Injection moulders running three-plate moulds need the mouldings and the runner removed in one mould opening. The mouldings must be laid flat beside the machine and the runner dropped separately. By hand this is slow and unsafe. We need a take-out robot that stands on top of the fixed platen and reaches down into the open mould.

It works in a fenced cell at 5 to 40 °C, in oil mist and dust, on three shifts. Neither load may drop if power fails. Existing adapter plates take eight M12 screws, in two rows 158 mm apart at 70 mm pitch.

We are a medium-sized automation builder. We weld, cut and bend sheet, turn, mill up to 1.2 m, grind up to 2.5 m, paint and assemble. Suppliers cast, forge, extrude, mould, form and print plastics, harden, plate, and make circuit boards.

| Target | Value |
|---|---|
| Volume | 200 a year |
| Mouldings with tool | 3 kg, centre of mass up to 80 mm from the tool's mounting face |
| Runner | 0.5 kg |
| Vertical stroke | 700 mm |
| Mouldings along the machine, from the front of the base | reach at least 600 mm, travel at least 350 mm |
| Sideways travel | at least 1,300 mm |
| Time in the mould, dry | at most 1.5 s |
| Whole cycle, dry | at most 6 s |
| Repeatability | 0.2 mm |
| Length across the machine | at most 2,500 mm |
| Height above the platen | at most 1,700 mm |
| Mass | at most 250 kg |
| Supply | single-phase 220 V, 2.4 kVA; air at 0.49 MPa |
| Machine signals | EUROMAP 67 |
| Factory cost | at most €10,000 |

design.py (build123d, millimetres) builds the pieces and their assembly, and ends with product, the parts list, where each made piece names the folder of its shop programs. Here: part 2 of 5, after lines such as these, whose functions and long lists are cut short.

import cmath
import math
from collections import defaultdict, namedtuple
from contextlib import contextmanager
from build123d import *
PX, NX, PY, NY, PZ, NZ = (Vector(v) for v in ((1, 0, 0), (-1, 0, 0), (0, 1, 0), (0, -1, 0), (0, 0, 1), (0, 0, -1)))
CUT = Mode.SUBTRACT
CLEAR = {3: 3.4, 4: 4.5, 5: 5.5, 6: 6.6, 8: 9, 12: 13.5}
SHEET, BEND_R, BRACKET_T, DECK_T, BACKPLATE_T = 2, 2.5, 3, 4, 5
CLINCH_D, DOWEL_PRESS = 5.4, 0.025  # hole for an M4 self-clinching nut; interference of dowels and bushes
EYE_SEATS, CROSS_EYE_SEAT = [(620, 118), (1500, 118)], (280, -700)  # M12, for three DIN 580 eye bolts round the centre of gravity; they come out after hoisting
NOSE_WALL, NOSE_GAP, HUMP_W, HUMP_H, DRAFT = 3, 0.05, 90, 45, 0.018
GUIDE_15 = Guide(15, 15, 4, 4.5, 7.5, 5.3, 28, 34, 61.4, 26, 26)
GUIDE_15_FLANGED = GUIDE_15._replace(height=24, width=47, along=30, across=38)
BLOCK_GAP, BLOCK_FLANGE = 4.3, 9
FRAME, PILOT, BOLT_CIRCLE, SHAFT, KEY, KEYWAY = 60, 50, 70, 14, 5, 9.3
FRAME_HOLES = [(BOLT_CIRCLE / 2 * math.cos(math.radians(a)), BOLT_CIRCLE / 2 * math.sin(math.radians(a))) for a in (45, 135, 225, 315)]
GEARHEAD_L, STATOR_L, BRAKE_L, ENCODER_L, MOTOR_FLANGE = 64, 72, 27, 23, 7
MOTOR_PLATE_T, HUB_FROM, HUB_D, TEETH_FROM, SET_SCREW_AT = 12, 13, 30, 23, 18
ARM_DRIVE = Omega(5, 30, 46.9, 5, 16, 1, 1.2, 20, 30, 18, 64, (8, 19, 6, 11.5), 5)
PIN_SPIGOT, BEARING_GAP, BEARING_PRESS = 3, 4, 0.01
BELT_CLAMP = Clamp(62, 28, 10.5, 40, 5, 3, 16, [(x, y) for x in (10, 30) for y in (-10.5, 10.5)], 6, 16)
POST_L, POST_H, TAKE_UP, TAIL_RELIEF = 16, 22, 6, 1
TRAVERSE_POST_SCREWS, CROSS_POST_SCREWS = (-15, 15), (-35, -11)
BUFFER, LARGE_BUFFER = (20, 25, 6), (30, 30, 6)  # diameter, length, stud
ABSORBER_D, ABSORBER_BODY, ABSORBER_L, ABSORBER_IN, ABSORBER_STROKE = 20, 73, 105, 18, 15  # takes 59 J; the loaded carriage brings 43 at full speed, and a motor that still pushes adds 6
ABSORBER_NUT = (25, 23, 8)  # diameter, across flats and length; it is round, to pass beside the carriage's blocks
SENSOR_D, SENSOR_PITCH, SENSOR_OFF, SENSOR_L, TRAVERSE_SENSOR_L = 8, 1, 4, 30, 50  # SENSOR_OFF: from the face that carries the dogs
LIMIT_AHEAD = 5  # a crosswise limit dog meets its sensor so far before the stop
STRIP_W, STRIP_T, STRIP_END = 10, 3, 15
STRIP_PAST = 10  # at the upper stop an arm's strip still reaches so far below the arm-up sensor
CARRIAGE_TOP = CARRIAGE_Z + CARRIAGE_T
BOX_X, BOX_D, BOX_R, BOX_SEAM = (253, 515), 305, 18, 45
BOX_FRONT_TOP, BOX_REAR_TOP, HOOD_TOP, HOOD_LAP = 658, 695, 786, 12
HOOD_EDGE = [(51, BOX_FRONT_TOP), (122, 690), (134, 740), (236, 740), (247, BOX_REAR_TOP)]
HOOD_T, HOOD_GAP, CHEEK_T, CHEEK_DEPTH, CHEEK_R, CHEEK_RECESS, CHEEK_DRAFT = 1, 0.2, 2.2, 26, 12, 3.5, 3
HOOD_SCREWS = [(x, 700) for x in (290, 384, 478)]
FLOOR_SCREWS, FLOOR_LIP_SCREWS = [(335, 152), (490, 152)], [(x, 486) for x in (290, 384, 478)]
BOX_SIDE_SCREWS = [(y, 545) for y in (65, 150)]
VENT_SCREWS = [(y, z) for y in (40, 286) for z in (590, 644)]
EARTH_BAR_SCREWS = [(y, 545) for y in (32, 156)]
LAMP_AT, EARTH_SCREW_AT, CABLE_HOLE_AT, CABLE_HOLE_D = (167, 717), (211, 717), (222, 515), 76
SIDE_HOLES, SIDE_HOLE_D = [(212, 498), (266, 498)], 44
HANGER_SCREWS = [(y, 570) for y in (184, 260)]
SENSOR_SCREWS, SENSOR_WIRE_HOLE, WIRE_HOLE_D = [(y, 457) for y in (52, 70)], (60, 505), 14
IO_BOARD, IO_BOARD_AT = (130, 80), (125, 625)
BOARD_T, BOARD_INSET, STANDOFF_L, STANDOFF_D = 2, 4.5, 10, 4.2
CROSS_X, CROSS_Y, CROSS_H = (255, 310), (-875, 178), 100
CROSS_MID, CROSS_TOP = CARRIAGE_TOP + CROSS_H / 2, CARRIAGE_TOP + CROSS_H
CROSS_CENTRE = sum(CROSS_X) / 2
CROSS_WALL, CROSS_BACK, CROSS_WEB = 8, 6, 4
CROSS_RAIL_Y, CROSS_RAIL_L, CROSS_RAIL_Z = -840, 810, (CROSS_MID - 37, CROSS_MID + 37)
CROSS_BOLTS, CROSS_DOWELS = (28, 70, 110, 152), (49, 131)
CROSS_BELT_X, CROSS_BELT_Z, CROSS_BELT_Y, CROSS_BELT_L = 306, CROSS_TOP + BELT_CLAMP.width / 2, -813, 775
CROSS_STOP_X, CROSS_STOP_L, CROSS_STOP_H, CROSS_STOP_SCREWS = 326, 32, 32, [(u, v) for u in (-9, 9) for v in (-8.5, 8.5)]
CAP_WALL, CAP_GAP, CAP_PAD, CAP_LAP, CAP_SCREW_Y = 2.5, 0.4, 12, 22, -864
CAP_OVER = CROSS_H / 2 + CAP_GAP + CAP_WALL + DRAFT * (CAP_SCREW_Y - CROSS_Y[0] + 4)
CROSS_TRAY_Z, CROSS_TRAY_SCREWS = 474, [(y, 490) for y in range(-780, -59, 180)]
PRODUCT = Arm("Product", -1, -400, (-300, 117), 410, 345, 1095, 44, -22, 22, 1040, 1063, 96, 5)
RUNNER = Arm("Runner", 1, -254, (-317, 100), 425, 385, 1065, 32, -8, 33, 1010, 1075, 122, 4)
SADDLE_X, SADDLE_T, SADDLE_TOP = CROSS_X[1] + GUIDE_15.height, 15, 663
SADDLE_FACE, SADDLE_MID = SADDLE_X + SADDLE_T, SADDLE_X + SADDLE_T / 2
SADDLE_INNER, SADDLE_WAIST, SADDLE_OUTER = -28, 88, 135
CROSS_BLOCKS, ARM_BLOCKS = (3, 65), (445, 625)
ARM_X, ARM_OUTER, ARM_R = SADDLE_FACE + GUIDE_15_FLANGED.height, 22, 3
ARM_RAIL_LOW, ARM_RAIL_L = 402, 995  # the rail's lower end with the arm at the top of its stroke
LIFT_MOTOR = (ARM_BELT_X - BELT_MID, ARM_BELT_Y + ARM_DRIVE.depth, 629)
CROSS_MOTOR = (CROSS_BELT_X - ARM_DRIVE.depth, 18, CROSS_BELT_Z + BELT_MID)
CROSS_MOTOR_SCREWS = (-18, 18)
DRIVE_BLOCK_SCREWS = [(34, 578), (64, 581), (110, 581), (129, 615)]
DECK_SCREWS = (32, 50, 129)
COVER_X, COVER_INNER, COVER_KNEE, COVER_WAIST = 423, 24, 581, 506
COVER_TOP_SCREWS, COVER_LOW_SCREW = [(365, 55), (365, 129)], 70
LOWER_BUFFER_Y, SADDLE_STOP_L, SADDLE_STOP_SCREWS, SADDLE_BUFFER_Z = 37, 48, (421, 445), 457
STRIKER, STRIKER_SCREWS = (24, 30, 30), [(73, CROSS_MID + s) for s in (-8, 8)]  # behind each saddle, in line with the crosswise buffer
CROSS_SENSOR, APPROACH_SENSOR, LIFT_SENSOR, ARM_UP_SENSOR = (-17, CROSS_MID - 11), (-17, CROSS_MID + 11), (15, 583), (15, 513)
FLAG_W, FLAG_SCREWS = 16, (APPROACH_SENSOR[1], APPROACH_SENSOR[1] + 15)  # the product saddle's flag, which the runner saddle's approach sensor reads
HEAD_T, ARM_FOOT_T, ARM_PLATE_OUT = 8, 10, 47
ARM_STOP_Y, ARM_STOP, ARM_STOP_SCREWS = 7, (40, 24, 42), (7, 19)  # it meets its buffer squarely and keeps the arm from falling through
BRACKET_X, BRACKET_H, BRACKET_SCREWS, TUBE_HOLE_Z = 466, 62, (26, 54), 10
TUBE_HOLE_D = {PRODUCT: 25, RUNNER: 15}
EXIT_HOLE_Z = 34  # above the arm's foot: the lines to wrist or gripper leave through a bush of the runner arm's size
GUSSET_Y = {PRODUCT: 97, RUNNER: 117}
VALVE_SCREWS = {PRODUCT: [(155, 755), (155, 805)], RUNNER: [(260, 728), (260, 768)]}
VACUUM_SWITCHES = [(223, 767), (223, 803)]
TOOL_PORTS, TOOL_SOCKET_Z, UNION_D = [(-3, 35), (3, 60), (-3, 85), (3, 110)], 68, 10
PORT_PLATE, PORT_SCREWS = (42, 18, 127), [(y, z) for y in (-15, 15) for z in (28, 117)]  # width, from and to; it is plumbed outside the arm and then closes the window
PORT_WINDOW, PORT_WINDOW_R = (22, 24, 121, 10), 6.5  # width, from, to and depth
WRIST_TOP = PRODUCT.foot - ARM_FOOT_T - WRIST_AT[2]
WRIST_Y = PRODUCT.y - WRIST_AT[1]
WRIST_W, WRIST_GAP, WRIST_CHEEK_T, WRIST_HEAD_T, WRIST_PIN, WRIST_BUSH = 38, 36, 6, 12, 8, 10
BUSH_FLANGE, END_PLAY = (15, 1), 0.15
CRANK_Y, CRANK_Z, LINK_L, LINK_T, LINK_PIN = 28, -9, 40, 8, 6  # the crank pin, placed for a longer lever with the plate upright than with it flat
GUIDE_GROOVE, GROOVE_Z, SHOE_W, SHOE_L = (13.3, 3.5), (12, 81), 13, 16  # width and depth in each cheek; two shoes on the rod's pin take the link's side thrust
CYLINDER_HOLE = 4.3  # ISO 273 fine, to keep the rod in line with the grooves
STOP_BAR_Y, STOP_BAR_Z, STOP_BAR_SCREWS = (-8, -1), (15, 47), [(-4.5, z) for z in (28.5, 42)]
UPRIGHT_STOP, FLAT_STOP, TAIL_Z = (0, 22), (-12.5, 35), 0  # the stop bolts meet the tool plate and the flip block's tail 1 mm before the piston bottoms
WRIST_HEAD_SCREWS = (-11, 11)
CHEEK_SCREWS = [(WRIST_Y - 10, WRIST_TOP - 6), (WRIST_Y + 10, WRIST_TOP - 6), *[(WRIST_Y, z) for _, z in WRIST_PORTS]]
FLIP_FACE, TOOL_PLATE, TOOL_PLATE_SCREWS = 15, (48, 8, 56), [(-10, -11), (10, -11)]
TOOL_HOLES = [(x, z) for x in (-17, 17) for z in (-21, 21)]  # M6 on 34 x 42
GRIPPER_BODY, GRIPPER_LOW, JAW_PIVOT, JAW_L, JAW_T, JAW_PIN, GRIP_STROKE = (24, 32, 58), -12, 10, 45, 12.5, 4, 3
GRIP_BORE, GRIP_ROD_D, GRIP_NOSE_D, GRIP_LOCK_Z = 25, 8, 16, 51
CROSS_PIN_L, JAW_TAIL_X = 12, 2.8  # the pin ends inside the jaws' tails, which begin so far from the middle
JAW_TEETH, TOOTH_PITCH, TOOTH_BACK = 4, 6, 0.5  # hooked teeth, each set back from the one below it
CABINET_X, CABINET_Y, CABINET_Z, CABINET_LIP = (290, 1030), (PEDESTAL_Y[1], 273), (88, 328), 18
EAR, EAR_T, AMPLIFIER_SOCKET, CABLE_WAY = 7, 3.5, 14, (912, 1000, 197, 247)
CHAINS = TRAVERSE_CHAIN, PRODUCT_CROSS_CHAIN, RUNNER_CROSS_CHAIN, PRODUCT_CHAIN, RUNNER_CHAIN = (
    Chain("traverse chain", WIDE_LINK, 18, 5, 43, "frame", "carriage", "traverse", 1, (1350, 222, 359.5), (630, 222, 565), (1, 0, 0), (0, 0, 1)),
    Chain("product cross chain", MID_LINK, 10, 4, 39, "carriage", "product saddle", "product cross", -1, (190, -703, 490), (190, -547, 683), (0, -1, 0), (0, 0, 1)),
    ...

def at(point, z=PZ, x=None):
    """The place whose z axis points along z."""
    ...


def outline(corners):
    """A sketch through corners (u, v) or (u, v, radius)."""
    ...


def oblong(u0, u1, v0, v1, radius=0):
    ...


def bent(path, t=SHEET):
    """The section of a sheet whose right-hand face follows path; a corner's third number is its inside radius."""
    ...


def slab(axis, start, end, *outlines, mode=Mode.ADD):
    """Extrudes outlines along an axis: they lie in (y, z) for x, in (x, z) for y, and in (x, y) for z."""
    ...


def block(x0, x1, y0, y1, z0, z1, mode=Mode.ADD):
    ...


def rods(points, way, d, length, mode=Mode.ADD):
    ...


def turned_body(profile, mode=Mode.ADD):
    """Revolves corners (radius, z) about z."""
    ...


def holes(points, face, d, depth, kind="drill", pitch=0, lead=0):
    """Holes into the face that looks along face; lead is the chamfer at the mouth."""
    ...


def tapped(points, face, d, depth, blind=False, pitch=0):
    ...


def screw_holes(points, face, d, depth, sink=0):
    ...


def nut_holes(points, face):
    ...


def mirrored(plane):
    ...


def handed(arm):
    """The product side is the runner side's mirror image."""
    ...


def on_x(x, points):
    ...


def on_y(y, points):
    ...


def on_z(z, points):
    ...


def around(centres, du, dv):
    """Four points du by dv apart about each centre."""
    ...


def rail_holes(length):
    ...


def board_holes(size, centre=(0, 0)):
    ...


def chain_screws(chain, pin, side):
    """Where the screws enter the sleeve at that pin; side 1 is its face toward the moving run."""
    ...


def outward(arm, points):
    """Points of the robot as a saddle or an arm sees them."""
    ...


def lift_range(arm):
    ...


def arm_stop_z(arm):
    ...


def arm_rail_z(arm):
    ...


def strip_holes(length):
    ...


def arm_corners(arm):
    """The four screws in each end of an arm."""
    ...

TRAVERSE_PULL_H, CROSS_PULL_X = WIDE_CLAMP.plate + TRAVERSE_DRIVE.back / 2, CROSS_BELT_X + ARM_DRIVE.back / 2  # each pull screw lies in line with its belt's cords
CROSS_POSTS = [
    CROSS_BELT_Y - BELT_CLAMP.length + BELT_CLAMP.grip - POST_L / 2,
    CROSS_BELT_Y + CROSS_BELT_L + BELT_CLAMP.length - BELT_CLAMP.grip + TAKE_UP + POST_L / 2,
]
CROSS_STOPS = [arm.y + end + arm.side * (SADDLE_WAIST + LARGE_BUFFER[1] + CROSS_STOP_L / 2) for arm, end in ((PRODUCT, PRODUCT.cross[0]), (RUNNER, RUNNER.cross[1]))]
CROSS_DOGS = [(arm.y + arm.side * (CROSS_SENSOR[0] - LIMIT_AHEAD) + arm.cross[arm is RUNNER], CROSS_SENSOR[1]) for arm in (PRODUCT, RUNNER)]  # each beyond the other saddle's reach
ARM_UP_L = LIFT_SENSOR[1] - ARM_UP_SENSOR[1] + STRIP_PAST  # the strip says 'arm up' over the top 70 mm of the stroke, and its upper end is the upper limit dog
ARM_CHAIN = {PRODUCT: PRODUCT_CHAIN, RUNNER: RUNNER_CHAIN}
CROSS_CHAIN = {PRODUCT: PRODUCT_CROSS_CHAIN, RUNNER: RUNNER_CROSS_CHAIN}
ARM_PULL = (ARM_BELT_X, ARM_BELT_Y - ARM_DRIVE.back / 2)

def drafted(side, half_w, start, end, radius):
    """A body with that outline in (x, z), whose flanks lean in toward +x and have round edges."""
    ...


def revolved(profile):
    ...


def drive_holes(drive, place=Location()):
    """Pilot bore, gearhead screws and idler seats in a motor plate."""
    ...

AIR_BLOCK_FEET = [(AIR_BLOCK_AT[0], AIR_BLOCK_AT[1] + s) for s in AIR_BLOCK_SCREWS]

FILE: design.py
def make_box_floor():
    x0, x1, rear = BOX_X[0] + 8, BOX_X[1] - 4, BOX_D - SHEET
    with BuildPart() as p:
        slab("x", x0, x1, bent([(140, CARRIAGE_TOP), (rear, CARRIAGE_TOP), (rear, CARRIAGE_TOP + 24)]))
        block(x0, CROSS_X[1] + 3, 140, CROSS_Y[1] + 3, CARRIAGE_TOP, CARRIAGE_TOP + SHEET, CUT)
        screw_holes(on_z(CARRIAGE_TOP + SHEET, FLOOR_SCREWS), PZ, 5, SHEET)
        nut_holes(on_y(rear, FLOOR_LIP_SCREWS), PY)
        nut_holes(on_z(CARRIAGE_TOP + SHEET, AIR_BLOCK_FEET), PZ)
    return p.part


def trim_box_sides():
    """The side walls reach a little way up behind the hood's cheeks."""
    (ya, za), (yb, zb), (yc, zc), (yd, zd), (ye, ze) = HOOD_EDGE
    edge = [(-9, za + HOOD_LAP), (ya - 4, za + HOOD_LAP), (yb - 6, zb + 6), (yc - 6, zc + 6, 4), (yd + 6, zd + 6, 4), (ye + 6, ze + 6), (BOX_D - 22, ze + 6), (BOX_D - 22, ze - 1), (BOX_D + 9, ze - 1)]
    for x0, x1 in ((BOX_X[0] - 1, BOX_X[0] + BOX_R + 4), (BOX_X[1] - BOX_R - 4, BOX_X[1] + 1)):
        slab("x", x0, x1, edge + [(BOX_D + 9, HOOD_TOP), (-9, HOOD_TOP)], mode=CUT)


def make_box_front():
    (x0, x1), inside = BOX_X, BOX_R - SHEET
    with BuildPart() as p:
        slab("z", CARRIAGE_TOP, HOOD_TOP, bent([(x0, BOX_SEAM), (x0, 0, inside), (x1, 0, inside), (x1, BOX_D)]))
        trim_box_sides()
        block(x0, x1, 0, SHEET, BOX_FRONT_TOP + HOOD_LAP, HOOD_TOP, CUT)
        block(x0, 328, 0, BOX_R + 2, CARRIAGE_TOP, CROSS_TOP + POST_H + 2, CUT)  # mouth for the crosswise beam
        slab("y", 0, SHEET, *[oblong(x - 2.5, x + 2.5, 481, 556, 2.5) for x in range(345, 470, 11)], mode=CUT)
        chevrons = [[(y - 3, 617 + 3 * s), (y + 3, 617 + 3 * s), (y + 13, 617 + 23 * s), (y + 7, 617 + 23 * s)] for y in range(52, 266, 19) for s in (-1, 1)]
        slab("x", x1 - SHEET, x1, *[[(*c, 1) for c in slot] for slot in chevrons], mode=CUT)
        holes([(x1, *CABLE_HOLE_AT)], PX, CABLE_HOLE_D, SHEET)
        holes([(x1, *LAMP_AT)], PX, 22.3, SHEET)  # 22 mm panel hole, IEC 60947-5-1
        holes([(x1, *SENSOR_WIRE_HOLE)], PX, WIRE_HOLE_D, SHEET)
        screw_holes(on_x(x1, VENT_SCREWS + EARTH_BAR_SCREWS), PX, 4, SHEET)
        nut_holes(on_x(x1, HANGER_SCREWS + [EARTH_SCREW_AT]), PX)
    return p.part


def make_box_back():
    x0, x1 = BOX_X
    with BuildPart() as p:
        slab("z", CARRIAGE_TOP, HOOD_TOP, bent([(x1 - SHEET, BOX_D), (x0, BOX_D), (x0, BOX_SEAM)]))
        trim_box_sides()
        block(x0, x1, BOX_D - SHEET, BOX_D, BOX_REAR_TOP + HOOD_LAP, HOOD_TOP, CUT)
        holes(on_x(x0, SIDE_HOLES), NX, SIDE_HOLE_D, SHEET)
        screw_holes(on_x(x0, BOX_SIDE_SCREWS), NX, 5, SHEET)
        holes(on_x(x0, board_holes(IO_BOARD, IO_BOARD_AT)), NX, STANDOFF_D, SHEET, "size")
        screw_holes(on_y(BOX_D, FLOOR_LIP_SCREWS), PY, 4, SHEET)
        nut_holes(on_y(BOX_D, HOOD_SCREWS), PY)
    return p.part


def make_chain_hanger():
    chain, x = TRAVERSE_CHAIN, BOX_X[1]
    under = chain.moving[2] + chain.link.height / 2 + 1
    with BuildPart() as p:
        slab("y", chain.moving[1] - 45, chain.moving[1] + 45, bent([(chain.moving[0] - 19, under + BRACKET_T), (x, under + BRACKET_T), (x, under - 21)], BRACKET_T))
        screw_holes(on_x(x + BRACKET_T, HANGER_SCREWS), PX, 4, BRACKET_T)
        screw_holes(chain_screws(chain, chain.moving, 1), NZ, 4, BRACKET_T)
    return p.part


def hood_arch(out, front_low, rear_low):
    """The hood's section, out from the box's walls: a long sweep in front, a tighter round behind."""
    rise = math.atan2(44, 105)
    return [(-out, front_low), (-out, HOOD_TOP - 44 + out * math.tan(math.pi / 4 - rise / 2), 85 + out), (105 - out * math.tan(rise / 2), HOOD_TOP + out, 250 + out),
            (BOX_D + out, HOOD_TOP + out, 78 + out), (BOX_D + out, rear_low)]


def make_hood_skin():
    with BuildPart() as p:
        slab("x", BOX_X[0] + 10, BOX_X[1] - 10, bent(hood_arch(HOOD_GAP, BOX_FRONT_TOP, BOX_REAR_TOP), HOOD_T))
        screw_holes(on_y(BOX_D + HOOD_GAP + HOOD_T, HOOD_SCREWS), PY, 4, HOOD_T)
    return p.part


CHEEK_OUT = HOOD_GAP + CHEEK_RECESS + CHEEK_T  # from the box's side to the cheek's face
CHEEK_EYE = [(38, 703, 4), (120, 703), (120, 640), (292, 640), (292, 768, 62), (112, 768, 110)]


def cheek_form(inset):
    """A cheek's outside, or the forming tool, before it is trimmed; x = 0 is the box's side."""
    face, rim = CHEEK_OUT - inset, CHEEK_OUT - CHEEK_DEPTH
    eye = Plane.YZ.offset(face - CHEEK_RECESS) * outline(CHEEK_EYE)
    eye = Face(eye.outer_wire().offset_2d(inset * math.tan(math.pi / 8))) if inset else eye
    with BuildPart() as p:
        extrude(Plane.YZ.offset(rim) * outline(hood_arch(HOOD_GAP + HOOD_T + 0.6 + CHEEK_T - inset, 600, 600)), amount=face - rim, taper=CHEEK_DRAFT)
        fillet(p.faces().sort_by(Axis.X)[-1].edges().filter_by(lambda e: e.center().Z > 610), CHEEK_R - inset)
        loft([eye, Pos(CHEEK_RECESS + 0.5, 0, 0) * Face(eye.outer_wire().offset_2d(CHEEK_RECESS + 0.5, kind=Kind.INTERSECTION))], mode=CUT)
    return p.part


CHEEK_OFFCUT = [(-20, 590), (-20, BOX_FRONT_TOP), *[(*c, 5) for c in HOOD_EDGE], (BOX_D + 20, BOX_REAR_TOP), (BOX_D + 20, 590)]


def hood_cheek(side):
    outside, inside = cheek_form(0), cheek_form(CHEEK_T)
    with BuildPart() as p:
        add(outside)
        add(inside, mode=CUT)
        slab("x", -40, 20, CHEEK_OFFCUT, mode=CUT)
        if side < 0:
            mirror(about=Plane.YZ, mode=Mode.REPLACE)
    return p.part


def make_right_hood_cheek():
    return hood_cheek(1)


def make_left_hood_cheek():
    return hood_cheek(-1)


# ---------------------------------------------------------------- crosswise beam

CROSS_LEVELS = (CARRIAGE_TOP + CROSS_WALL, CROSS_MID - 22, CROSS_MID + 18, CROSS_TOP - CROSS_WALL)
CROSS_SECTION = oblong(*CROSS_X, CARRIAGE_TOP, CROSS_TOP, 3)
CROSS_VOIDS = [oblong(CROSS_X[0] + CROSS_BACK, CROSS_X[1] - CROSS_WALL, low + CROSS_WEB * (k > 0), high, 2) for k, (low, high) in enumerate(zip(CROSS_LEVELS, CROSS_LEVELS[1:]))]


def make_cross_beam():
    x0, x1 = CROSS_X
    with BuildPart() as p:
        slab("y", *CROSS_Y, CROSS_SECTION)
        slab("y", *CROSS_Y, *CROSS_VOIDS, mode=CUT)
        tapped([(x1, CROSS_RAIL_Y + s, z) for z in CROSS_RAIL_Z for s in rail_holes(CROSS_RAIL_L)], PX, 4, CROSS_WALL)
        tapped([(x1, y + u, CROSS_MID + v) for y in CROSS_STOPS for u, v in CROSS_STOP_SCREWS] + on_x(x1, CROSS_DOGS), PX, 5, CROSS_WALL)
        tapped([(CROSS_PULL_X + s, y, CROSS_TOP) for y in CROSS_POSTS for s in CROSS_POST_SCREWS], PZ, 6, CROSS_WALL)
        tapped([(*CROSS_EYE_SEAT, CROSS_TOP)], PZ, 12, CROSS_WALL)
        tapped(on_x(x0, CROSS_TRAY_SCREWS + BOX_SIDE_SCREWS), NX, 5, CROSS_BACK)
        tapped([(CROSS_CENTRE, CAP_SCREW_Y, CROSS_TOP)], PZ, 4, CROSS_WALL)
        tapped([(CROSS_CENTRE, CAP_SCREW_Y, CARRIAGE_TOP)], NZ, 4, CROSS_WALL)
        holes([(CROSS_CENTRE, y, CROSS_TOP) for y in CROSS_BOLTS], PZ, 14.5, CROSS_TOP - CROSS_LEVELS[1])  # way in for the bolts, which clamp the bottom wall only
        screw_holes([(CROSS_CENTRE, y, CARRIAGE_TOP) for y in CROSS_BOLTS], NZ, 8, CROSS_WALL)
        holes([(CROSS_CENTRE, y, CARRIAGE_TOP) for y in CROSS_DOWELS], NZ, 8.02, CROSS_WALL, "ream", lead=0.4)
    return p.part


def cap_body(inset):
    """The crosswise beam's cap, or its room, drawn on past its mouth; x = 0 is the beam's tip, and +x points away from the beam."""
    half_h, start = CROSS_H / 2 + CAP_GAP + CAP_WALL - inset, -CAP_LAP - 10 - inset
    side = [(start, DRAFT * start - half_h), (23 - inset, DRAFT * 23 - half_h, 14 - inset), (28 - inset, -5, 150 - inset), (19 - inset, half_h - DRAFT * 19, 20 - inset), (start, half_h - DRAFT * start)]
    return drafted(side, (CROSS_X[1] - CROSS_X[0]) / 2 + CAP_GAP + CAP_WALL - inset, start, 30, 1 + CAP_WALL - inset)


def cap_offcut():
    with BuildPart() as p:
        block(-3 * CAP_LAP, -CAP_LAP, -CROSS_H, CROSS_H, -CROSS_H, CROSS_H)
    return p.part


def cap_room():
    room = cap_body(CAP_WALL)
    with BuildPart() as p:
        add(room)
        for side in (-1, 1):  # a pad under each screw bears on the beam
            face = [(x, side * (CROSS_H / 2 + NOSE_GAP - DRAFT * x)) for x in (3 - CAP_LAP, 30)]
            slab("y", -CAP_PAD / 2, CAP_PAD / 2, face + [(x, side * CROSS_H) for x, _ in face[::-1]], mode=CUT)
    return p.part


def make_cross_cap():
    outside, room, offcut = cap_body(0), cap_room(), cap_offcut()
    with BuildPart() as p:
        add(outside)
        add([room, offcut], mode=CUT)
        for way in (PZ, NZ):
            holes([(CROSS_Y[0] - CAP_SCREW_Y, 0, way.Z * CAP_OVER)], way, CLEAR[4], CAP_OVER - CROSS_H / 2)
    return p.part


def make_cross_stop():
    """Drawn on the beam's face, z outward, with its buffer toward +x."""
    with BuildPart() as p:
        slab("z", 0, CROSS_STOP_H, oblong(-CROSS_STOP_L / 2, CROSS_STOP_L / 2, -15, 15, 2))
        screw_holes(on_z(CROSS_STOP_H, CROSS_STOP_SCREWS), PZ, 5, CROSS_STOP_H, 5.5)
        tapped([(CROSS_STOP_L / 2, 0, CROSS_STOP_X - CROSS_X[1])], PX, LARGE_BUFFER[2], 12, blind=True)
    return p.part


def make_cross_belt_post():
    with BuildPart() as p:
        slab("z", 0, POST_H, oblong(-43, 7.5, -POST_L / 2, POST_L / 2, 2))
        screw_holes([(s, 0, POST_H) for s in CROSS_POST_SCREWS], PZ, 6, POST_H, 7)
        screw_holes([(0, POST_L / 2, CROSS_BELT_Z - CROSS_TOP)], PY, BELT_CLAMP.pull, POST_L)
    return p.part


def make_cross_tray():
    x, z = CROSS_X[0], CROSS_TRAY_Z
    with BuildPart() as p:
        slab("y", -810, -12, bent([(90, z - SHEET), (x, z - SHEET), (x, z + 26)]))
        slab("z", z - SHEET, z, [(80, -820), (164, -820), (164, -690), (80, -606)], mode=CUT)
        screw_holes(on_x(x - SHEET, CROSS_TRAY_SCREWS), NX, 5, SHEET)
        screw_holes([s for chain in CROSS_CHAIN.values() for s in chain_screws(chain, chain.fixed, -1)], PZ, 4, SHEET)
    return p.part


# ---------------------------------------------------------------- saddles

SADDLE_SCREWS = around([(y, z) for y in CROSS_BLOCKS for z in CROSS_RAIL_Z], GUIDE_15.along, GUIDE_15.across)
ARM_BLOCK_SCREWS = around([(0, z) for z in ARM_BLOCKS], GUIDE_15_FLANGED.across, GUIDE_15_FLANGED.along)
CROSS_MOTOR_FEET = [(CROSS_MOTOR[1] + s, CROSS_MOTOR[2] - MOTOR_PLATE_T / 2) for s in CROSS_MOTOR_SCREWS]
GEARHEAD_NOTCH = (LIFT_MOTOR[1] - 31, LIFT_MOTOR[1] + 31, LIFT_MOTOR[2] - 31)
DRIVE_BLOCK_FACE, DECK_TOP = LIFT_MOTOR[0] + MOTOR_PLATE_T, SADDLE_TOP + DECK_T
BEAM_SENSORS, ARM_SENSORS = {PRODUCT: [CROSS_SENSOR], RUNNER: [CROSS_SENSOR, APPROACH_SENSOR]}, [LIFT_SENSOR, ARM_UP_SENSOR]


def saddle_plate(arm):
    near, far, floor = GEARHEAD_NOTCH
    corners = [(SADDLE_INNER, arm.low, 2), (SADDLE_WAIST, arm.low, 3), (SADDLE_WAIST, 538, 12), (SADDLE_OUTER, COVER_KNEE, 6), (SADDLE_OUTER, SADDLE_TOP, 1), (far, SADDLE_TOP, 1),
               (far, floor, 6.5), (near, floor, 6.5), (near, SADDLE_TOP, 1), (SADDLE_INNER, SADDLE_TOP, 2)]
    with BuildPart() as p:
        slab("x", SADDLE_X, SADDLE_FACE, corners)
        screw_holes(on_x(SADDLE_FACE, SADDLE_SCREWS), PX, 4, SADDLE_T, 7.5)
        screw_holes(on_x(SADDLE_FACE, CROSS_MOTOR_FEET), PX, 6, SADDLE_T, 7)
        tapped(on_x(SADDLE_FACE, ARM_BLOCK_SCREWS), PX, 4, SADDLE_T)
        tapped(on_x(SADDLE_FACE, DRIVE_BLOCK_SCREWS), PX, 5, SADDLE_T)
        screw_holes(on_x(SADDLE_FACE, STRIKER_SCREWS), PX, 6, SADDLE_T, 7)
        tapped(on_x(SADDLE_FACE, BEAM_SENSORS[arm] + ARM_SENSORS), PX, SENSOR_D, SADDLE_T, pitch=SENSOR_PITCH)
        tapped([(SADDLE_MID, y, SADDLE_TOP) for y in DECK_SCREWS], PZ, 5, 11, blind=True)
        tapped([(SADDLE_MID, ARM_STOP_Y, SADDLE_TOP)], PZ, LARGE_BUFFER[2], 12, blind=True)
        tapped([(SADDLE_MID, LOWER_BUFFER_Y, arm.low)], NZ, BUFFER[2], 12, blind=True)
        tapped([(SADDLE_MID, COVER_LOW_SCREW, arm.low)], NZ, 4, 10, blind=True)
        if arm is PRODUCT:
            tapped([(SADDLE_MID, SADDLE_INNER, z) for z in SADDLE_STOP_SCREWS], NY, 5, 13.5, blind=True)
            tapped([(SADDLE_MID, SADDLE_INNER, z) for z in FLAG_SCREWS], NY, 4, 7.5, blind=True)
        handed(arm)
    return p.part


def drive_block(arm):
    near, far, floor = GEARHEAD_NOTCH
    with BuildPart() as p:
        slab("x", SADDLE_FACE, DRIVE_BLOCK_FACE, [(26, 568, 3), (125, 568, 3), (SADDLE_OUTER - 0.5, 584, 3), (SADDLE_OUTER - 0.5, SADDLE_TOP, 4), (26, SADDLE_TOP, 3)])
        slab("x", SADDLE_FACE, LIFT_MOTOR[0], oblong(near, far, floor, SADDLE_TOP + 20, 6.5), mode=CUT)
        tapped(*drive_holes(ARM_DRIVE, at(LIFT_MOTOR, PX, NY)), ARM_DRIVE.screw, DRIVE_BLOCK_FACE - SADDLE_FACE)
        screw_holes(on_x(DRIVE_BLOCK_FACE, DRIVE_BLOCK_SCREWS), PX, 5, DRIVE_BLOCK_FACE - SADDLE_FACE)
        tapped(on_z(SADDLE_TOP, COVER_TOP_SCREWS), PZ, 4, 9, blind=True)
        handed(arm)
    return p.part


def make_cross_motor_plate():
    reach = SADDLE_X - CROSS_MOTOR[0]
    with BuildPart() as p:
        slab("z", 0, MOTOR_PLATE_T, [(-33, -34, 7), (reach, -34, 1), (reach, 34, 1), (-33, 34, 7)])
        tapped(*drive_holes(ARM_DRIVE), ARM_DRIVE.screw, MOTOR_PLATE_T)
        tapped([(reach, s, MOTOR_PLATE_T / 2) for s in CROSS_MOTOR_SCREWS], PX, 6, 15, blind=True)
    return p.part


def make_saddle_stop():
    with BuildPart() as p:
        slab("x", -SADDLE_T / 2, SADDLE_T / 2, oblong(0, SADDLE_STOP_L, 414, 466, 1))
        screw_holes([(0, SADDLE_STOP_L, z) for z in SADDLE_STOP_SCREWS], PY, 5, SADDLE_STOP_L, 10)
        tapped([(0, SADDLE_STOP_L, SADDLE_BUFFER_Z)], PY, BUFFER[2], 12, blind=True)
    return p.part


def make_cross_striker():
    """Drawn on the saddle plate's back, z toward the beam."""
    thick, length, width = STRIKER
    with BuildPart() as p:
        slab("z", 0, thick, oblong(-length / 2, length / 2, -width / 2, width / 2, 1))
        tapped([(0, z - CROSS_MID, 0) for _, z in STRIKER_SCREWS], NZ, 6, 14, blind=True)
    return p.part


def make_approach_flag():
    """Drawn on the product saddle's inner edge. It reaches along the beam's face, to where the sensor stands just before the saddles meet."""
    face, low = CROSS_X[1] + STRIP_T - SHEET, APPROACH_SENSOR[1] - FLAG_W / 2
    tip = SADDLE_STOP_L + BUFFER[1] + APPROACH_SENSOR[0] - SADDLE_INNER + LIMIT_AHEAD
    with BuildPart() as p:
        slab("z", low, FLAG_SCREWS[1] + 7, bent([(face, tip), (face, 0), (SADDLE_FACE, 0)]))
        block(face, SADDLE_X, 0, tip, low + FLAG_W, FLAG_SCREWS[1] + 7, CUT)
        screw_holes([(SADDLE_MID, SHEET, z) for z in FLAG_SCREWS], PY, 4, SHEET)
    return p.part


def cover_path(arm):
    waist, outer = SADDLE_WAIST + 1 + SHEET, SADDLE_OUTER + SHEET
    return [(52, arm.low - SHEET), (waist, arm.low - SHEET), (waist, COVER_WAIST), (outer, COVER_KNEE), (outer, SADDLE_TOP + SHEET), (48, SADDLE_TOP + SHEET)]


def cover_band(arm):
    with BuildPart() as p:
        slab("x", SADDLE_FACE + 0.5, COVER_X - SHEET, bent(cover_path(arm)))
        block(SADDLE_X, SADDLE_FACE + 1, COVER_LOW_SCREW - 10, COVER_LOW_SCREW + 10, arm.low - SHEET, arm.low)
        screw_holes([(SADDLE_MID, COVER_LOW_SCREW, arm.low)], PZ, 4, SHEET)
        screw_holes(on_z(SADDLE_TOP + SHEET, COVER_TOP_SCREWS), PZ, 4, SHEET)
        handed(arm)
    return p.part


def cover_face(arm):
    path = bent(cover_path(arm))[1:5]
    with BuildPart() as p:
        slab("x", COVER_X - SHEET, COVER_X, [(COVER_INNER, arm.low - SHEET, 2), *path, (COVER_INNER, SADDLE_TOP + SHEET, 2)])
        handed(arm)
    return p.part


def deck(arm):
    chain, rear = CROSS_CHAIN[arm], 160 if arm is PRODUCT else 90
    corners = [(SADDLE_FACE, 24, 2), (SADDLE_FACE, SADDLE_OUTER, 2), (rear, SADDLE_OUTER, 6), (rear, 66, 6), (285, 66, 6), (310, 24, 6)]
    if arm is RUNNER:
        corners[3:4] = [(rear, 46, 6), (145, 46, 6), (145, 66, 6)]
    with BuildPart() as p:
        slab("z", SADDLE_TOP, DECK_TOP, corners)
        screw_holes([(SADDLE_MID, y, DECK_TOP) for y in DECK_SCREWS], PZ, 5, DECK_T)
        screw_holes([(s.X, s.Y, DECK_TOP) for s in outward(arm, chain_screws(chain, chain.moving, 1))], PZ, 4, DECK_T)
        handed(arm)
    return p.part


def gusset(arm):
    y = GUSSET_Y[arm]
    with BuildPart() as p:
        if arm is PRODUCT:
            slab("y", y, y + BRACKET_T, [(240, DECK_TOP), (350, DECK_TOP), (257, 822, 3), (141, 822, 3), (141, 738, 3), (240, 738, 38)])
            slab("y", y, y + BRACKET_T, *[oblong(x - 8, x + 8, z - 8, z + 8, 1) for x, z in VACUUM_SWITCHES], mode=CUT)
        else:
            slab("y", y, y + BRACKET_T, [(248, DECK_TOP), (SADDLE_FACE, DECK_TOP), (SADDLE_FACE, 676), (280, 782, 3), (248, 782, 3)])
        screw_holes(on_y(y + BRACKET_T, VALVE_SCREWS[arm]), PY, 4, BRACKET_T)
        handed(arm)
    return p.part


def chain_lug(arm):
    chain = ARM_CHAIN[arm]
    screws = outward(arm, chain_screws(chain, chain.fixed, -1))
    x, z = screws[0].X, screws[0].Z
    with BuildPart() as p:
        slab("x", x - BRACKET_T, x, oblong(screws[0].Y / 2 + screws[1].Y / 2 - chain.link.width / 2, GUSSET_Y[arm], z - 14, z + 26))
        screw_holes(screws, PX, 4, BRACKET_T)
        handed(arm)
    return p.part


def make_product_saddle_plate():
    return saddle_plate(PRODUCT)


def make_runner_saddle_plate():
    return saddle_plate(RUNNER)


def make_product_drive_block():
    return drive_block(PRODUCT)


def make_runner_drive_block():
    return drive_block(RUNNER)


def make_product_cover_band():
    return cover_band(PRODUCT)


def make_runner_cover_band():
    return cover_band(RUNNER)


def make_product_cover_face():
    return cover_face(PRODUCT)


def make_runner_cover_face():
    return cover_face(RUNNER)


def make_product_deck():
    return deck(PRODUCT)


def make_runner_deck():
    return deck(RUNNER)


def make_product_gusset():
    return gusset(PRODUCT)


def make_runner_gusset():
    return gusset(RUNNER)


def make_product_chain_lug():
    return chain_lug(PRODUCT)


def make_runner_chain_lug():
    return chain_lug(RUNNER)


# ---------------------------------------------------------------- arms


def arm_section(arm):
    """Outline and void of an arm's extrusion: a thick back for the rail screws, and solid corners for the end screws."""
    x0, x1, y0, y1 = ARM_X, ARM_X + arm.depth, arm.inner, ARM_OUTER
    wall, back, corner = arm.screw - 1, arm.screw + 2, 4 * arm.screw - 4
    void = [(x0 + back, y0 + corner - back + wall), (x0 + corner, y0 + wall), (x1 - corner, y0 + wall), (x1 - wall, y0 + corner),
            (x1 - wall, y1 - corner), (x1 - corner, y1 - wall), (x0 + corner, y1 - wall), (x0 + back, y1 - corner + back - wall)]
    return oblong(x0, x1, y0, y1, ARM_R), [(*c, 3) for c in void]


def lower_dog(arm):
    return LIFT_SENSOR[0], LIFT_SENSOR[1] - lift_range(arm)[0]


def arm_up_z(arm):
    """The lower end of the arm's strip."""
    return ARM_UP_SENSOR[1] - lift_range(arm)[1] - STRIP_PAST


def arm_exit(arm):
    """Where the lines to wrist or gripper leave the arm, and the way that wall looks."""
    z = arm.foot + EXIT_HOLE_Z
    return (Vector(ARM_X + arm.depth / 2, arm.inner, z), NY) if arm is PRODUCT else (Vector(ARM_X + arm.depth, (arm.inner + ARM_OUTER) / 2, z), PX)


def bracket_screws(arm):
    """In the section's solid front corner."""
    return [(ARM_X + arm.depth - 6.5, arm.bracket_z + s) for s in BRACKET_SCREWS]


def arm_tube(arm):
    section, void = arm_section(arm)
    top, front, middle, wall = arm.foot + arm.length, ARM_X + arm.depth, (arm.inner + ARM_OUTER) / 2, arm.screw - 1
    with BuildPart() as p:
        slab("z", arm.foot, top, section)
        slab("z", arm.foot, top, void, mode=CUT)
        tapped(on_x(ARM_X, [(0, arm_rail_z(arm) + s) for s in rail_holes(ARM_RAIL_L)]), NX, 4, 10, blind=True)
        tapped(on_x(ARM_X, [(ARM_UP_SENSOR[0], arm_up_z(arm) + s) for s in strip_holes(ARM_UP_L)]), NX, 3, 6, blind=True)
        tapped(on_x(ARM_X, [(ARM_STOP_Y, arm_stop_z(arm) + s) for s in ARM_STOP_SCREWS] + [lower_dog(arm)]), NX, 5, 10, blind=True)
        tapped(on_z(top, arm_corners(arm)), PZ, arm.screw, 14, blind=True)
        tapped(on_z(arm.foot, arm_corners(arm)), NZ, arm.screw, 14, blind=True)
        tapped(on_y(arm.inner, bracket_screws(arm)), NY, 4, 8.5 if arm is PRODUCT else 12, blind=True)
        holes([(front, middle, arm.bracket_z + TUBE_HOLE_Z)], PX, TUBE_HOLE_D[arm], 12 if arm is PRODUCT else 9)  # tube entry behind the bracket
        holes([arm_exit(arm)[0]], arm_exit(arm)[1], TUBE_HOLE_D[RUNNER], 9)
        if arm is PRODUCT:
            width, low, high, depth = PORT_WINDOW
            slab("x", front - depth, front, oblong(-width / 2, width / 2, arm.foot + low, arm.foot + high, PORT_WINDOW_R), mode=CUT)
            tapped([(front, y, arm.foot + z) for y, z in PORT_SCREWS], PX, 4, 8.5, blind=True)
            tapped([(ARM_X + arm.depth / 2, arm.inner, arm.foot + TOOL_SOCKET_Z)], NY, 12, wall + 1, pitch=1)
        handed(arm)
    return p.part


def arm_head(arm):
    top = arm.foot + arm.length
    with BuildPart() as p:
        slab("z", top, top + HEAD_T, oblong(ARM_X - 16, ARM_X + arm.depth, arm.inner, ARM_PLATE_OUT, 3))
        screw_holes(on_z(top + HEAD_T, arm_corners(arm)), PZ, arm.screw, HEAD_T, 0 if arm is PRODUCT else 4)
        screw_holes([(*ARM_PULL, top + HEAD_T)], PZ, BELT_CLAMP.pull, HEAD_T)
        handed(arm)
    return p.part

def arm_foot(arm):
    low, x, y, out = arm.foot - ARM_FOOT_T, ARM_X + arm.depth / 2, (arm.inner + ARM_OUTER) / 2, ARM_PLATE_OUT
    with BuildPart() as p:
        slab("z", low, arm.foot, [(ARM_X - 1, arm.inner - 1, 3), (ARM_X + arm.depth + 1, arm.inner - 1, 3), (ARM_X + arm.depth + 1, out, 3), (SADDLE_X - 3, out, 3), (SADDLE_X - 3, 27, 3), (ARM_X - 1, 27, 7)])
        screw_holes(on_z(low, arm_corners(arm)), NZ, arm.screw, ARM_FOOT_T, arm.screw + 0.5)
        screw_holes([(*ARM_PULL, low)], NZ, BELT_CLAMP.pull, ARM_FOOT_T)
        if arm is PRODUCT:
            tapped([(x, s, low) for s in WRIST_HEAD_SCREWS], NZ, 5, ARM_FOOT_T)
        else:
            tapped([(x, y, low)], NZ, GRIP_NOSE_D, ARM_FOOT_T, pitch=1.5)
            tapped([(ARM_X + arm.depth + 1, y, low + ARM_FOOT_T / 2)], PX, 4, arm.depth / 2 + 2 - GRIP_NOSE_D / 2)  # locks the gripper's heading
        handed(arm)
    return p.part


def make_arm_stop():
    """Drawn on the arm's back above the rail's end, z toward the saddle, x upward from the face that meets the buffer."""
    length, width, reach = ARM_STOP
    with BuildPart() as p:
        slab("z", 0, reach, oblong(0, length, -width / 2, width / 2, 1))
        screw_holes([(s, 0, reach) for s in ARM_STOP_SCREWS], PZ, 5, reach)
    return p.part


def make_port_plate():
    """Drawn on the product arm's front, from its foot."""
    width, low, high = PORT_PLATE
    with BuildPart() as p:
        slab("x", 0, BRACKET_T, oblong(-width / 2, width / 2, low, high, 3))
        holes(on_x(BRACKET_T, TOOL_PORTS), PX, UNION_D + 0.5, BRACKET_T)
        screw_holes(on_x(BRACKET_T, PORT_SCREWS), PX, 4, BRACKET_T)
    return p.part


def chain_bracket(arm):
    chain, inner, front = ARM_CHAIN[arm], arm.inner - BRACKET_T, BRACKET_X + BRACKET_T
    with BuildPart() as p:
        slab("z", arm.bracket_z, arm.bracket_z + BRACKET_H, bent([(ARM_X + 3, inner), (front, inner), (front, arm.bracket_v)], BRACKET_T))
        screw_holes(on_y(arm.inner, bracket_screws(arm)), PY, 4, BRACKET_T)
        screw_holes(outward(arm, chain_screws(chain, chain.moving, 1)), NX, 4, BRACKET_T)
        handed(arm)
    return p.part


def make_product_arm():
    return arm_tube(PRODUCT)


def make_runner_arm():
    return arm_tube(RUNNER)


def make_product_arm_head():
    return arm_head(PRODUCT)


def make_runner_arm_head():
    return arm_head(RUNNER)


def make_product_arm_foot():
    return arm_foot(PRODUCT)


def make_runner_arm_foot():
    return arm_foot(RUNNER)


def make_product_chain_bracket():
    return chain_bracket(PRODUCT)


def make_runner_chain_bracket():
    return chain_bracket(RUNNER)


# ---------------------------------------------------------------- wrist and gripper

FLIP_W, FORK_W, FORK_TOP, LINK_SLOT = WRIST_GAP - 2 * BUSH_FLANGE[1] - END_PLAY, 18, 15, LINK_T + 0.4
FLIP_TAIL, SLOT_FROM, SHOE_T = 40, 14, (WRIST_GAP - FORK_W) / 2 + GUIDE_GROOVE[1] - 0.3


def make_wrist_head():
    low = WRIST_TOP - WRIST_HEAD_T
    with BuildPart() as p:
        slab("z", low, WRIST_TOP, oblong(-WRIST_GAP / 2, WRIST_GAP / 2, WRIST_Y - WRIST_W / 2, WRIST_Y + WRIST_W / 2))
        screw_holes([(0, WRIST_Y + s, low) for s in WRIST_HEAD_SCREWS], NZ, 5, WRIST_HEAD_T, 5.5)
        for way in (PX, NX):
            tapped(on_x(way.X * WRIST_GAP / 2, CHEEK_SCREWS[:2]), way, 4, 8, blind=True)
    return p.part


def wrist_cheek(side):
    """x = 0 is its inner face."""
    front, back, (width, depth) = WRIST_Y - WRIST_W / 2, WRIST_Y + WRIST_W / 2, GUIDE_GROOVE
    with BuildPart() as p:
        slab("x", 0, WRIST_CHEEK_T, [(front, WRIST_TOP), (front, -10, 9), (12, -10, 9), (back, 48, 40), (back, WRIST_TOP)])
        slab("x", 0, depth, oblong(WRIST_Y - width / 2, WRIST_Y + width / 2, *GROOVE_Z, 3.5), mode=CUT)
        screw_holes(on_x(0, CHEEK_SCREWS[:2] + STOP_BAR_SCREWS), NX, 4, WRIST_CHEEK_T)
        holes(on_x(0, CHEEK_SCREWS[2:]), NX, CYLINDER_HOLE, WRIST_CHEEK_T)
        holes([(0, 0, 0)], NX, WRIST_PIN, WRIST_CHEEK_T, "ream", lead=0.3)
        if side < 0:
            mirrored(Plane.YZ)
    return p.part


def make_wrist_cheek():
    return wrist_cheek(1)


def make_left_wrist_cheek():
    return wrist_cheek(-1)


def make_guide_shoe():
    """Drawn about the rod's pin, on the fork's side."""
    with BuildPart() as p:
        slab("z", 0, SHOE_T, oblong(-SHOE_W / 2, SHOE_W / 2, -SHOE_L / 2, SHOE_L / 2, 1.5))
        holes([(0, 0, SHOE_T)], PZ, LINK_PIN + 0.03, SHOE_T, "ream", lead=0.3)
    return p.part


def make_stop_bar():
    with BuildPart() as p:
        slab("y", *STOP_BAR_Y, oblong(-WRIST_GAP / 2, WRIST_GAP / 2, *STOP_BAR_Z))
        tapped(on_y(STOP_BAR_Y[0], [UPRIGHT_STOP, FLAT_STOP]), NY, 5, STOP_BAR_Y[1] - STOP_BAR_Y[0])
        for way in (PX, NX):
            tapped(on_x(way.X * WRIST_GAP / 2, STOP_BAR_SCREWS), way, 4, 8, blind=True)
    return p.part


def make_flip_block():
    with BuildPart() as p:
        slab("x", -FLIP_W / 2, FLIP_W / 2, [(-FLIP_FACE, 11, 1), (-FLIP_FACE, -26, 1), (12, -26, 8), (FLIP_TAIL, -11, 5), (FLIP_TAIL, TAIL_Z, 1), (SLOT_FROM, TAIL_Z, 6.5), (7, 11, 6)])
        block(-LINK_SLOT / 2, LINK_SLOT / 2, SLOT_FROM, FLIP_TAIL, -27, 12, CUT)
        holes([(FLIP_W / 2, 0, 0)], PX, WRIST_BUSH - DOWEL_PRESS, FLIP_W, "ream", lead=0.3)
        holes([(FLIP_W / 2, CRANK_Y, CRANK_Z)], PX, LINK_PIN - DOWEL_PRESS, FLIP_W, "ream", lead=0.3)
        tapped(on_y(-FLIP_FACE, TOOL_PLATE_SCREWS), NY, 5, 11, blind=True)
    return p.part


def make_tool_plate():
    width, thick, height = TOOL_PLATE
    with BuildPart() as p:
        slab("y", -FLIP_FACE - thick, -FLIP_FACE, oblong(-width / 2, width / 2, -height / 2, height / 2, 2))
        screw_holes(on_y(-FLIP_FACE - thick, TOOL_PLATE_SCREWS), NY, 5, thick, 5.2)
        tapped(on_y(-FLIP_FACE - thick, TOOL_HOLES), NY, 6, thick)
    return p.part


def make_wrist_link():
    with BuildPart() as p:
        slab("z", -LINK_T / 2, LINK_T / 2, oblong(-6, LINK_L + 6, -6, 6, 6))
        holes([(s, 0, LINK_T / 2) for s in (0, LINK_L)], PZ, LINK_PIN + 0.03, LINK_T, "ream", lead=0.3)
    return p.part


def make_rod_fork():
    """Drawn about its pin."""
    prong, slot = FORK_W / 2, LINK_SLOT / 2
    with BuildPart() as p:
        slab("y", -7, 7, [(-prong, -6), (-slot, -6), (-slot, 8, 1.6), (slot, 8, 1.6), (slot, -6), (prong, -6), (prong, FORK_TOP, 2), (-prong, FORK_TOP, 2)])
        holes([(prong, 0, 0)], PX, LINK_PIN - DOWEL_PRESS, FORK_W, "ream", lead=0.3)
        tapped([(0, 0, FORK_TOP)], PZ, 8, FORK_TOP - 8)
    return p.part


WRIST_PIN_GRIP = WRIST_GAP + 2 * WRIST_CHEEK_T + 0.1
WRIST_PIN_R = WRIST_PIN / 2 - 0.015
WRIST_PIN_PROFILE = [(0, -2), (5.5, -2), (6, -1.5), (6, 0), (WRIST_PIN_R, 0), (WRIST_PIN_R, WRIST_PIN_GRIP), (3, WRIST_PIN_GRIP), (3, WRIST_PIN_GRIP + 0.8), (WRIST_PIN_R, WRIST_PIN_GRIP + 0.8),
                     (WRIST_PIN_R, WRIST_PIN_GRIP + 2), (3.5, WRIST_PIN_GRIP + 2.5), (0, WRIST_PIN_GRIP + 2.5)]  # groove for a DIN 6799 clip


def make_wrist_pin():
    return revolved(WRIST_PIN_PROFILE)


def make_gripper_body():
    (thick, wide, top), slot = GRIPPER_BODY, JAW_T / 2 + 0.15
    with BuildPart() as p:
        slab("x", -thick / 2, thick / 2, oblong(-wide / 2, wide / 2, GRIPPER_LOW, top, 5))
        slab("y", -wide, wide, oblong(-slot, slot, GRIPPER_LOW - 9, 28, 4.5), mode=CUT)
        holes([(thick / 2, s * JAW_PIVOT, 0) for s in (-1, 1)], PX, JAW_PIN - DOWEL_PRESS, thick, "ream", lead=0.3)
        holes([(0, 0, top)], PZ, 9, top - 27)
        tapped([(0, 0, top)], PZ, GRIP_NOSE_D, 12, blind=True, pitch=1.5)
        tapped([(0, wide / 2, GRIP_LOCK_Z)], PY, 4, (wide - GRIP_NOSE_D) / 2 + 1)  # locks the body on the cylinder's nose
    return p.part


def make_jaw():
    """Drawn about its pin, with the gripper's middle toward -y. The slotted tail takes a quarter of the thickness, so that two jaws cross."""
    face = 0.5 - JAW_PIVOT
    tips = [(face + k * TOOTH_BACK, k * TOOTH_PITCH - JAW_L) for k in range(JAW_TEETH + 1)]
    teeth = [corner for y, z in tips[:-1] for corner in ((y, z), (y, z + 1), (y + 3, z + 2.2, 1.6))]
    with BuildPart() as p:
        slab("x", -JAW_T / 2, JAW_T / 2, [(-4.5, 5, 2), (5.5, 5, 4), (5.5, -12, 8), (face + 7, -JAW_L, 2), *teeth, tips[-1], (-4.5, -13, 4)])
        slab("x", JAW_TAIL_X, JAW_T / 2, [(-2, 4.5), (-13.5, 4.5, 1), (-13.5, JAW_PIN / 2 + 0.03), (-6.5, JAW_PIN / 2 + 0.03, 1.7), (-6.5, -JAW_PIN / 2 - 0.03, 1.7),
                                               (-13.5, -JAW_PIN / 2 - 0.03), (-13.5, -4.5, 1), (-2, -4.5)])
        holes([(-JAW_T / 2, 0, 0)], NX, JAW_PIN + 0.03, JAW_T, "ream", lead=0.3)
    return p.part


def make_rod_tongue():
    """Drawn about its cross pin."""
    with BuildPart() as p:
        slab("y", -4.5, 4.5, [(-2.6, -4.5), (2.6, -4.5), (2.6, 9, 1.6), (5, 9), (5, 23, 1), (-5, 23, 1), (-5, 9), (-2.6, 9, 1.6)])
        holes([(2.6, 0, 0)], PX, JAW_PIN - DOWEL_PRESS, 5.2, "ream")
        tapped([(0, 0, 23)], PZ, 5, 9, blind=True)
    return p.part


# ---------------------------------------------------------------- standard parts

CAP_HEAD = {3: (5.5, 2.5), 4: (7, 3), 5: (8.5, 4), 6: (10, 5), 8: (13, 6), 12: (18, 10)}  # diameter and key, ISO 4762
BUTTON_HEAD = {3: (5.7, 1.65, 2), 4: (7.6, 2.2, 2.5), 5: (9.5, 2.75, 3)}  # diameter, height and key, ISO 7380
WASHER = {5: (5.3, 10, 1), 8: (8.4, 16, 3)}  # M5 after ISO 7089; M8 thick and hardened, to bridge a bearing's bore
HEX_HEAD = {5: (8, 3.5), 6: (10, 4)}  # across flats and height, ISO 4017
SUNK_HEAD = (6.72, 1.86)  # M3, ISO 10642
NUT_H, THIN_NUT_H, TENSIONER_L, TENSIONER_GRIP = 5.2, 2.5, 50, 13


def hexagon(across, z0, z1, mode=Mode.ADD):
    corner = across / 2 / math.cos(math.pi / 6)
    slab("z", z0, z1, [(corner * math.cos(k * math.pi / 3), corner * math.sin(k * math.pi / 3)) for k in range(6)], mode=mode)


def shank(d, length):
    return [(0, -length), (d / 2, -length), (d / 2, 0)]  # screws are drawn without their chamfers


def make_cap_screw(d, length):
    head, key = CAP_HEAD[d]
    with BuildPart() as p:
        turned_body(shank(d, length) + [(head / 2, 0), (head / 2, d), (0, d)])
        hexagon(key, 0.45 * d, d, CUT)
    return p.part


def make_button_screw(d, length):
    head, height, key = BUTTON_HEAD[d]
    with BuildPart() as p:
        turned_body(shank(d, length) + [(head / 2, 0), (0.45 * head, 0.45 * height), (0.21 * head, height), (0, height)])
        hexagon(key, 0.4 * height, height, CUT)
    return p.part


def make_hex_bolt(d, length):
    with BuildPart() as p:
        turned_body(shank(d, length) + [(0, 0)])
        hexagon(HEX_HEAD[d][0], 0, HEX_HEAD[d][1])
    return p.part


def make_sunk_screw(d, length):
    with BuildPart() as p:
        turned_body([(0, -length), (d / 2, -length), (d / 2, -SUNK_HEAD[1]), (SUNK_HEAD[0] / 2, 0), (0, 0)])
        hexagon(2, -1.3, 0, CUT)
    return p.part


def make_set_screw():
    with BuildPart() as p:
        turned_body([(0, -6), (1.25, -6), (2, -5.25), (2, 0), (0, 0)])
        hexagon(2, -2.3, 0, CUT)
    return p.part


def make_nut(bore, across, height):
    with BuildPart() as p:
        hexagon(across, 0, height)
        rods([(0, 0, 0)], PZ, bore, height, CUT)
    return p.part


def make_ring(bore, outside, height):
    return revolved(oblong(bore / 2, outside / 2, 0, height))


def make_clinch_nut():
    return revolved([(2, -0.9), (CLINCH_D / 2, -0.9), (CLINCH_D / 2, 0), (3.95, 0), (3.95, 2), (2, 2)])


def make_cable_bush(arm):
    r = TUBE_HOLE_D[arm] / 2 - 0.05
    return revolved([(r - 0.7, -3), (r, -3), (r, 0), (r + 2, 0), (r + 2, 1.5), (r - 0.7, 1.5, 1)])


def make_wrist_bush():
    """Drawn on the flip block's side."""
    bore, (flange, thick) = WRIST_PIN / 2 + 0.01, BUSH_FLANGE
    return revolved([(bore, -thick), (flange / 2, -thick), (flange / 2, 0), (WRIST_BUSH / 2, 0), (WRIST_BUSH / 2, 9), (bore, 9)])


def make_dowel(d, length):
    return revolved([(0, 0), (0.4 * d, 0), (d / 2, 0.1 * d), (d / 2, length - 0.1 * d), (0.4 * d, length), (0, length)])


def make_inner_ring(drive):
    bore, _, width, ring = drive.bearing
    return make_ring(bore, ring, width)


def make_bearing_spacer(drive):
    bore, _, _, ring = drive.bearing
    return make_ring(bore + 0.1, math.floor(ring), BEARING_GAP)


def make_outer_ring(drive):
    _, outside, width, ring = drive.bearing
    return make_ring(ring + 0.1, outside, width)


def make_e_clip():
    with BuildPart() as p:
        turned_body(oblong(3, 6, 0, 0.7))
        block(0, 7, -2.65, 2.65, 0, 0.7, CUT)
    return p.part


def make_gland():
    return revolved([(5, -8), (8, -8), (8, 0), (9.5, 0), (9.5, 3.5), (7.6, 3.5), (7.6, 5.5), (10.6, 5.5), (10.6, 19), (7.6, 25), (5, 25)])


def make_buffer(size):
    d, length, stud = size
    return revolved(shank(stud, STUD_L) + [(d / 2, 0), (d / 2, length, 0.15 * d), (0, length)])


def make_shock_absorber():
    """Drawn on its stop's face."""
    body, tip = ABSORBER_BODY - ABSORBER_IN, ABSORBER_L - ABSORBER_IN
    return revolved(shank(ABSORBER_D, ABSORBER_IN) + [(ABSORBER_D / 2, body), (3, body), (3, body + ABSORBER_STROKE), (9, body + ABSORBER_STROKE), (9, tip, 1), (0, tip)])


def make_absorber_nut():
    d, across, length = ABSORBER_NUT
    with BuildPart() as p:
        turned_body(oblong(ABSORBER_D / 2, d / 2, 0, length))
        block(-across / 2, across / 2, -d, d, 0, length, Mode.INTERSECT)
    return p.part


def make_grommet(d):
    """Drawn on the wall's outside; the groove takes the sheet."""
    r = d / 2
    return revolved([(r - 3, -SHEET - 1.5, 1), (r + 1.5, -SHEET - 1.5), (r + 1.5, -SHEET), (r, -SHEET), (r, 0), (r + 4.5, 0), (r + 4.5, 3, 2), (r - 3, 3, 2)])


def make_cable_entry():
    """A split frame that snaps into the cabinet's top; its membrane closes round each cable."""
    (x0, x1, y0, y1), top = CABLE_WAY, CABINET_Z[1]
    with BuildPart() as p:
        slab("z", top - SHEET - 1, top + 1, oblong(x0 - 1, x1 + 1, y0 - 1, y1 + 1, 9))
        slab("z", top - SHEET, top, oblong(x0 - 2, x1 + 2, y0 - 2, y1 + 2), mode=CUT)
        slab("z", top - SHEET, top, oblong(*CABLE_WAY, 8))
        for z0, z1 in ((top - SHEET - 1, top - SHEET), (top, top + 1)):
            slab("z", z0, z1, oblong(x0 + 1.5, x1 - 1.5, y0 + 1.5, y1 - 1.5, 6.5), mode=CUT)
        for point, d in ENTRY_HOLES:
            rods([(point.X, point.Y, top)], NZ, d + 0.2, SHEET, CUT)
    return p.part


STUD_L = 10

# ---------------------------------------------------------------- guides, drives, belts and chains


def rail_section(guide, play=0):
    w, h = guide.rail_w / 2 + play, guide.rail_h + play
    half = [(w, 0), (w, 0.3 * h), (w - 2.5, 0.42 * h), (w - 2.5, 0.58 * h), (w, 0.72 * h), (w, h - 1.5), (w - 1.5, h)]
    return half + [(-u, v) for u, v in half[::-1]]


def make_rail(guide, length):
    spots = [(s, 0, guide.rail_h) for s in rail_holes(length)]
    with BuildPart() as p:
        slab("x", 0, length, rail_section(guide))
        rods(spots, NZ, guide.hole, guide.rail_h, CUT)
        rods(spots, NZ, guide.bore, guide.bore_depth, CUT)
    return p.part


def block_screws(guide):
    return around([(0, 0)], guide.along, guide.across)


def make_guide_block(guide):
    """Drawn on its rail: a steel body between two end caps with wipers."""
    body, flanged = guide.length / 2 - 11, guide is GUIDE_15_FLANGED
    waist = 15 if flanged else guide.width / 2
    with BuildPart() as p:
        slab("x", -guide.length / 2, guide.length / 2, oblong(0.5 - waist, waist - 0.5, BLOCK_GAP, guide.height - 1, 2))
        block(-body, body, -waist, waist, BLOCK_GAP, guide.height)
        if flanged:
            block(-body, body, -guide.width / 2, guide.width / 2, guide.height - BLOCK_FLANGE, guide.height)
        slab("x", -guide.length, guide.length, rail_section(guide, 0.04), mode=CUT)
        rods(on_z(guide.height, block_screws(guide)), NZ, CLEAR[guide.screw] if flanged else guide.screw, BLOCK_FLANGE if flanged else guide.screw + 2, CUT)
    return p.part


SQUARE = oblong(-FRAME / 2, FRAME / 2, -FRAME / 2, FRAME / 2, 5)
RELIEVED = [(u * math.cos(a) - v * math.sin(a), u * math.sin(a) + v * math.cos(a), 2) for a in (k * math.pi / 2 for k in range(4)) for u, v in ((30, 13), (13, 30))]
STAGE, MOTOR_SHAFT_L = -31, 30  # where the gearhead's input meets its output


def key(z0, z1, play=0, mode=Mode.ADD):
    block(0, 9 + play, -KEY / 2, KEY / 2, z0, z1, mode)  # DIN 6885


def make_gearhead():
    """Drawn about its front face."""
    with BuildPart() as p:
        slab("z", -14, 0, SQUARE)
        rods([(0, 0, -GEARHEAD_L)], PZ, FRAME - 2, GEARHEAD_L)
        slab("z", -GEARHEAD_L, 20 - GEARHEAD_L, SQUARE)
        turned_body([(0, 0), (PILOT / 2 - 0.02, 0), (PILOT / 2 - 0.02, 4.5), (PILOT / 2 - 0.5, 5), (0, 5)])
        turned_body([(0, 5), (8.55, 5), (8.55, -4), (20, -4), (20, 6 - GEARHEAD_L), (10, 6 - GEARHEAD_L), (10, 4 - GEARHEAD_L), (PILOT / 2, 4 - GEARHEAD_L), (PILOT / 2, -GEARHEAD_L), (0, -GEARHEAD_L)], CUT)
        rods(on_z(0, FRAME_HOLES), NZ, 5, 11, CUT)
        rods(on_z(-GEARHEAD_L, FRAME_HOLES), PZ, 4, 11, CUT)
    return p.part


def make_gearhead_output(drive):
    end = TEETH_FROM + drive.wheel_w - 1
    with BuildPart() as p:
        turned_body([(0, STAGE + 0.05), (19.95, STAGE + 0.05), (19.95, -4.05), (8.5, -4.05), (8.5, HUB_FROM), (SHAFT / 2, HUB_FROM), (SHAFT / 2, end - 0.8), (SHAFT / 2 - 0.8, end), (0, end)])
        key(HUB_FROM + 1, end - 2)
    return p.part


def make_gearhead_input():
    rear, floor = 6.05 - GEARHEAD_L, MOTOR_SHAFT_L - GEARHEAD_L + 0.5
    with BuildPart() as p:
        turned_body([(0, STAGE), (19.95, STAGE), (19.95, rear), (SHAFT / 2, rear), (SHAFT / 2, floor), (0, floor)])
        key(rear, floor, 0.3, CUT)
    return p.part
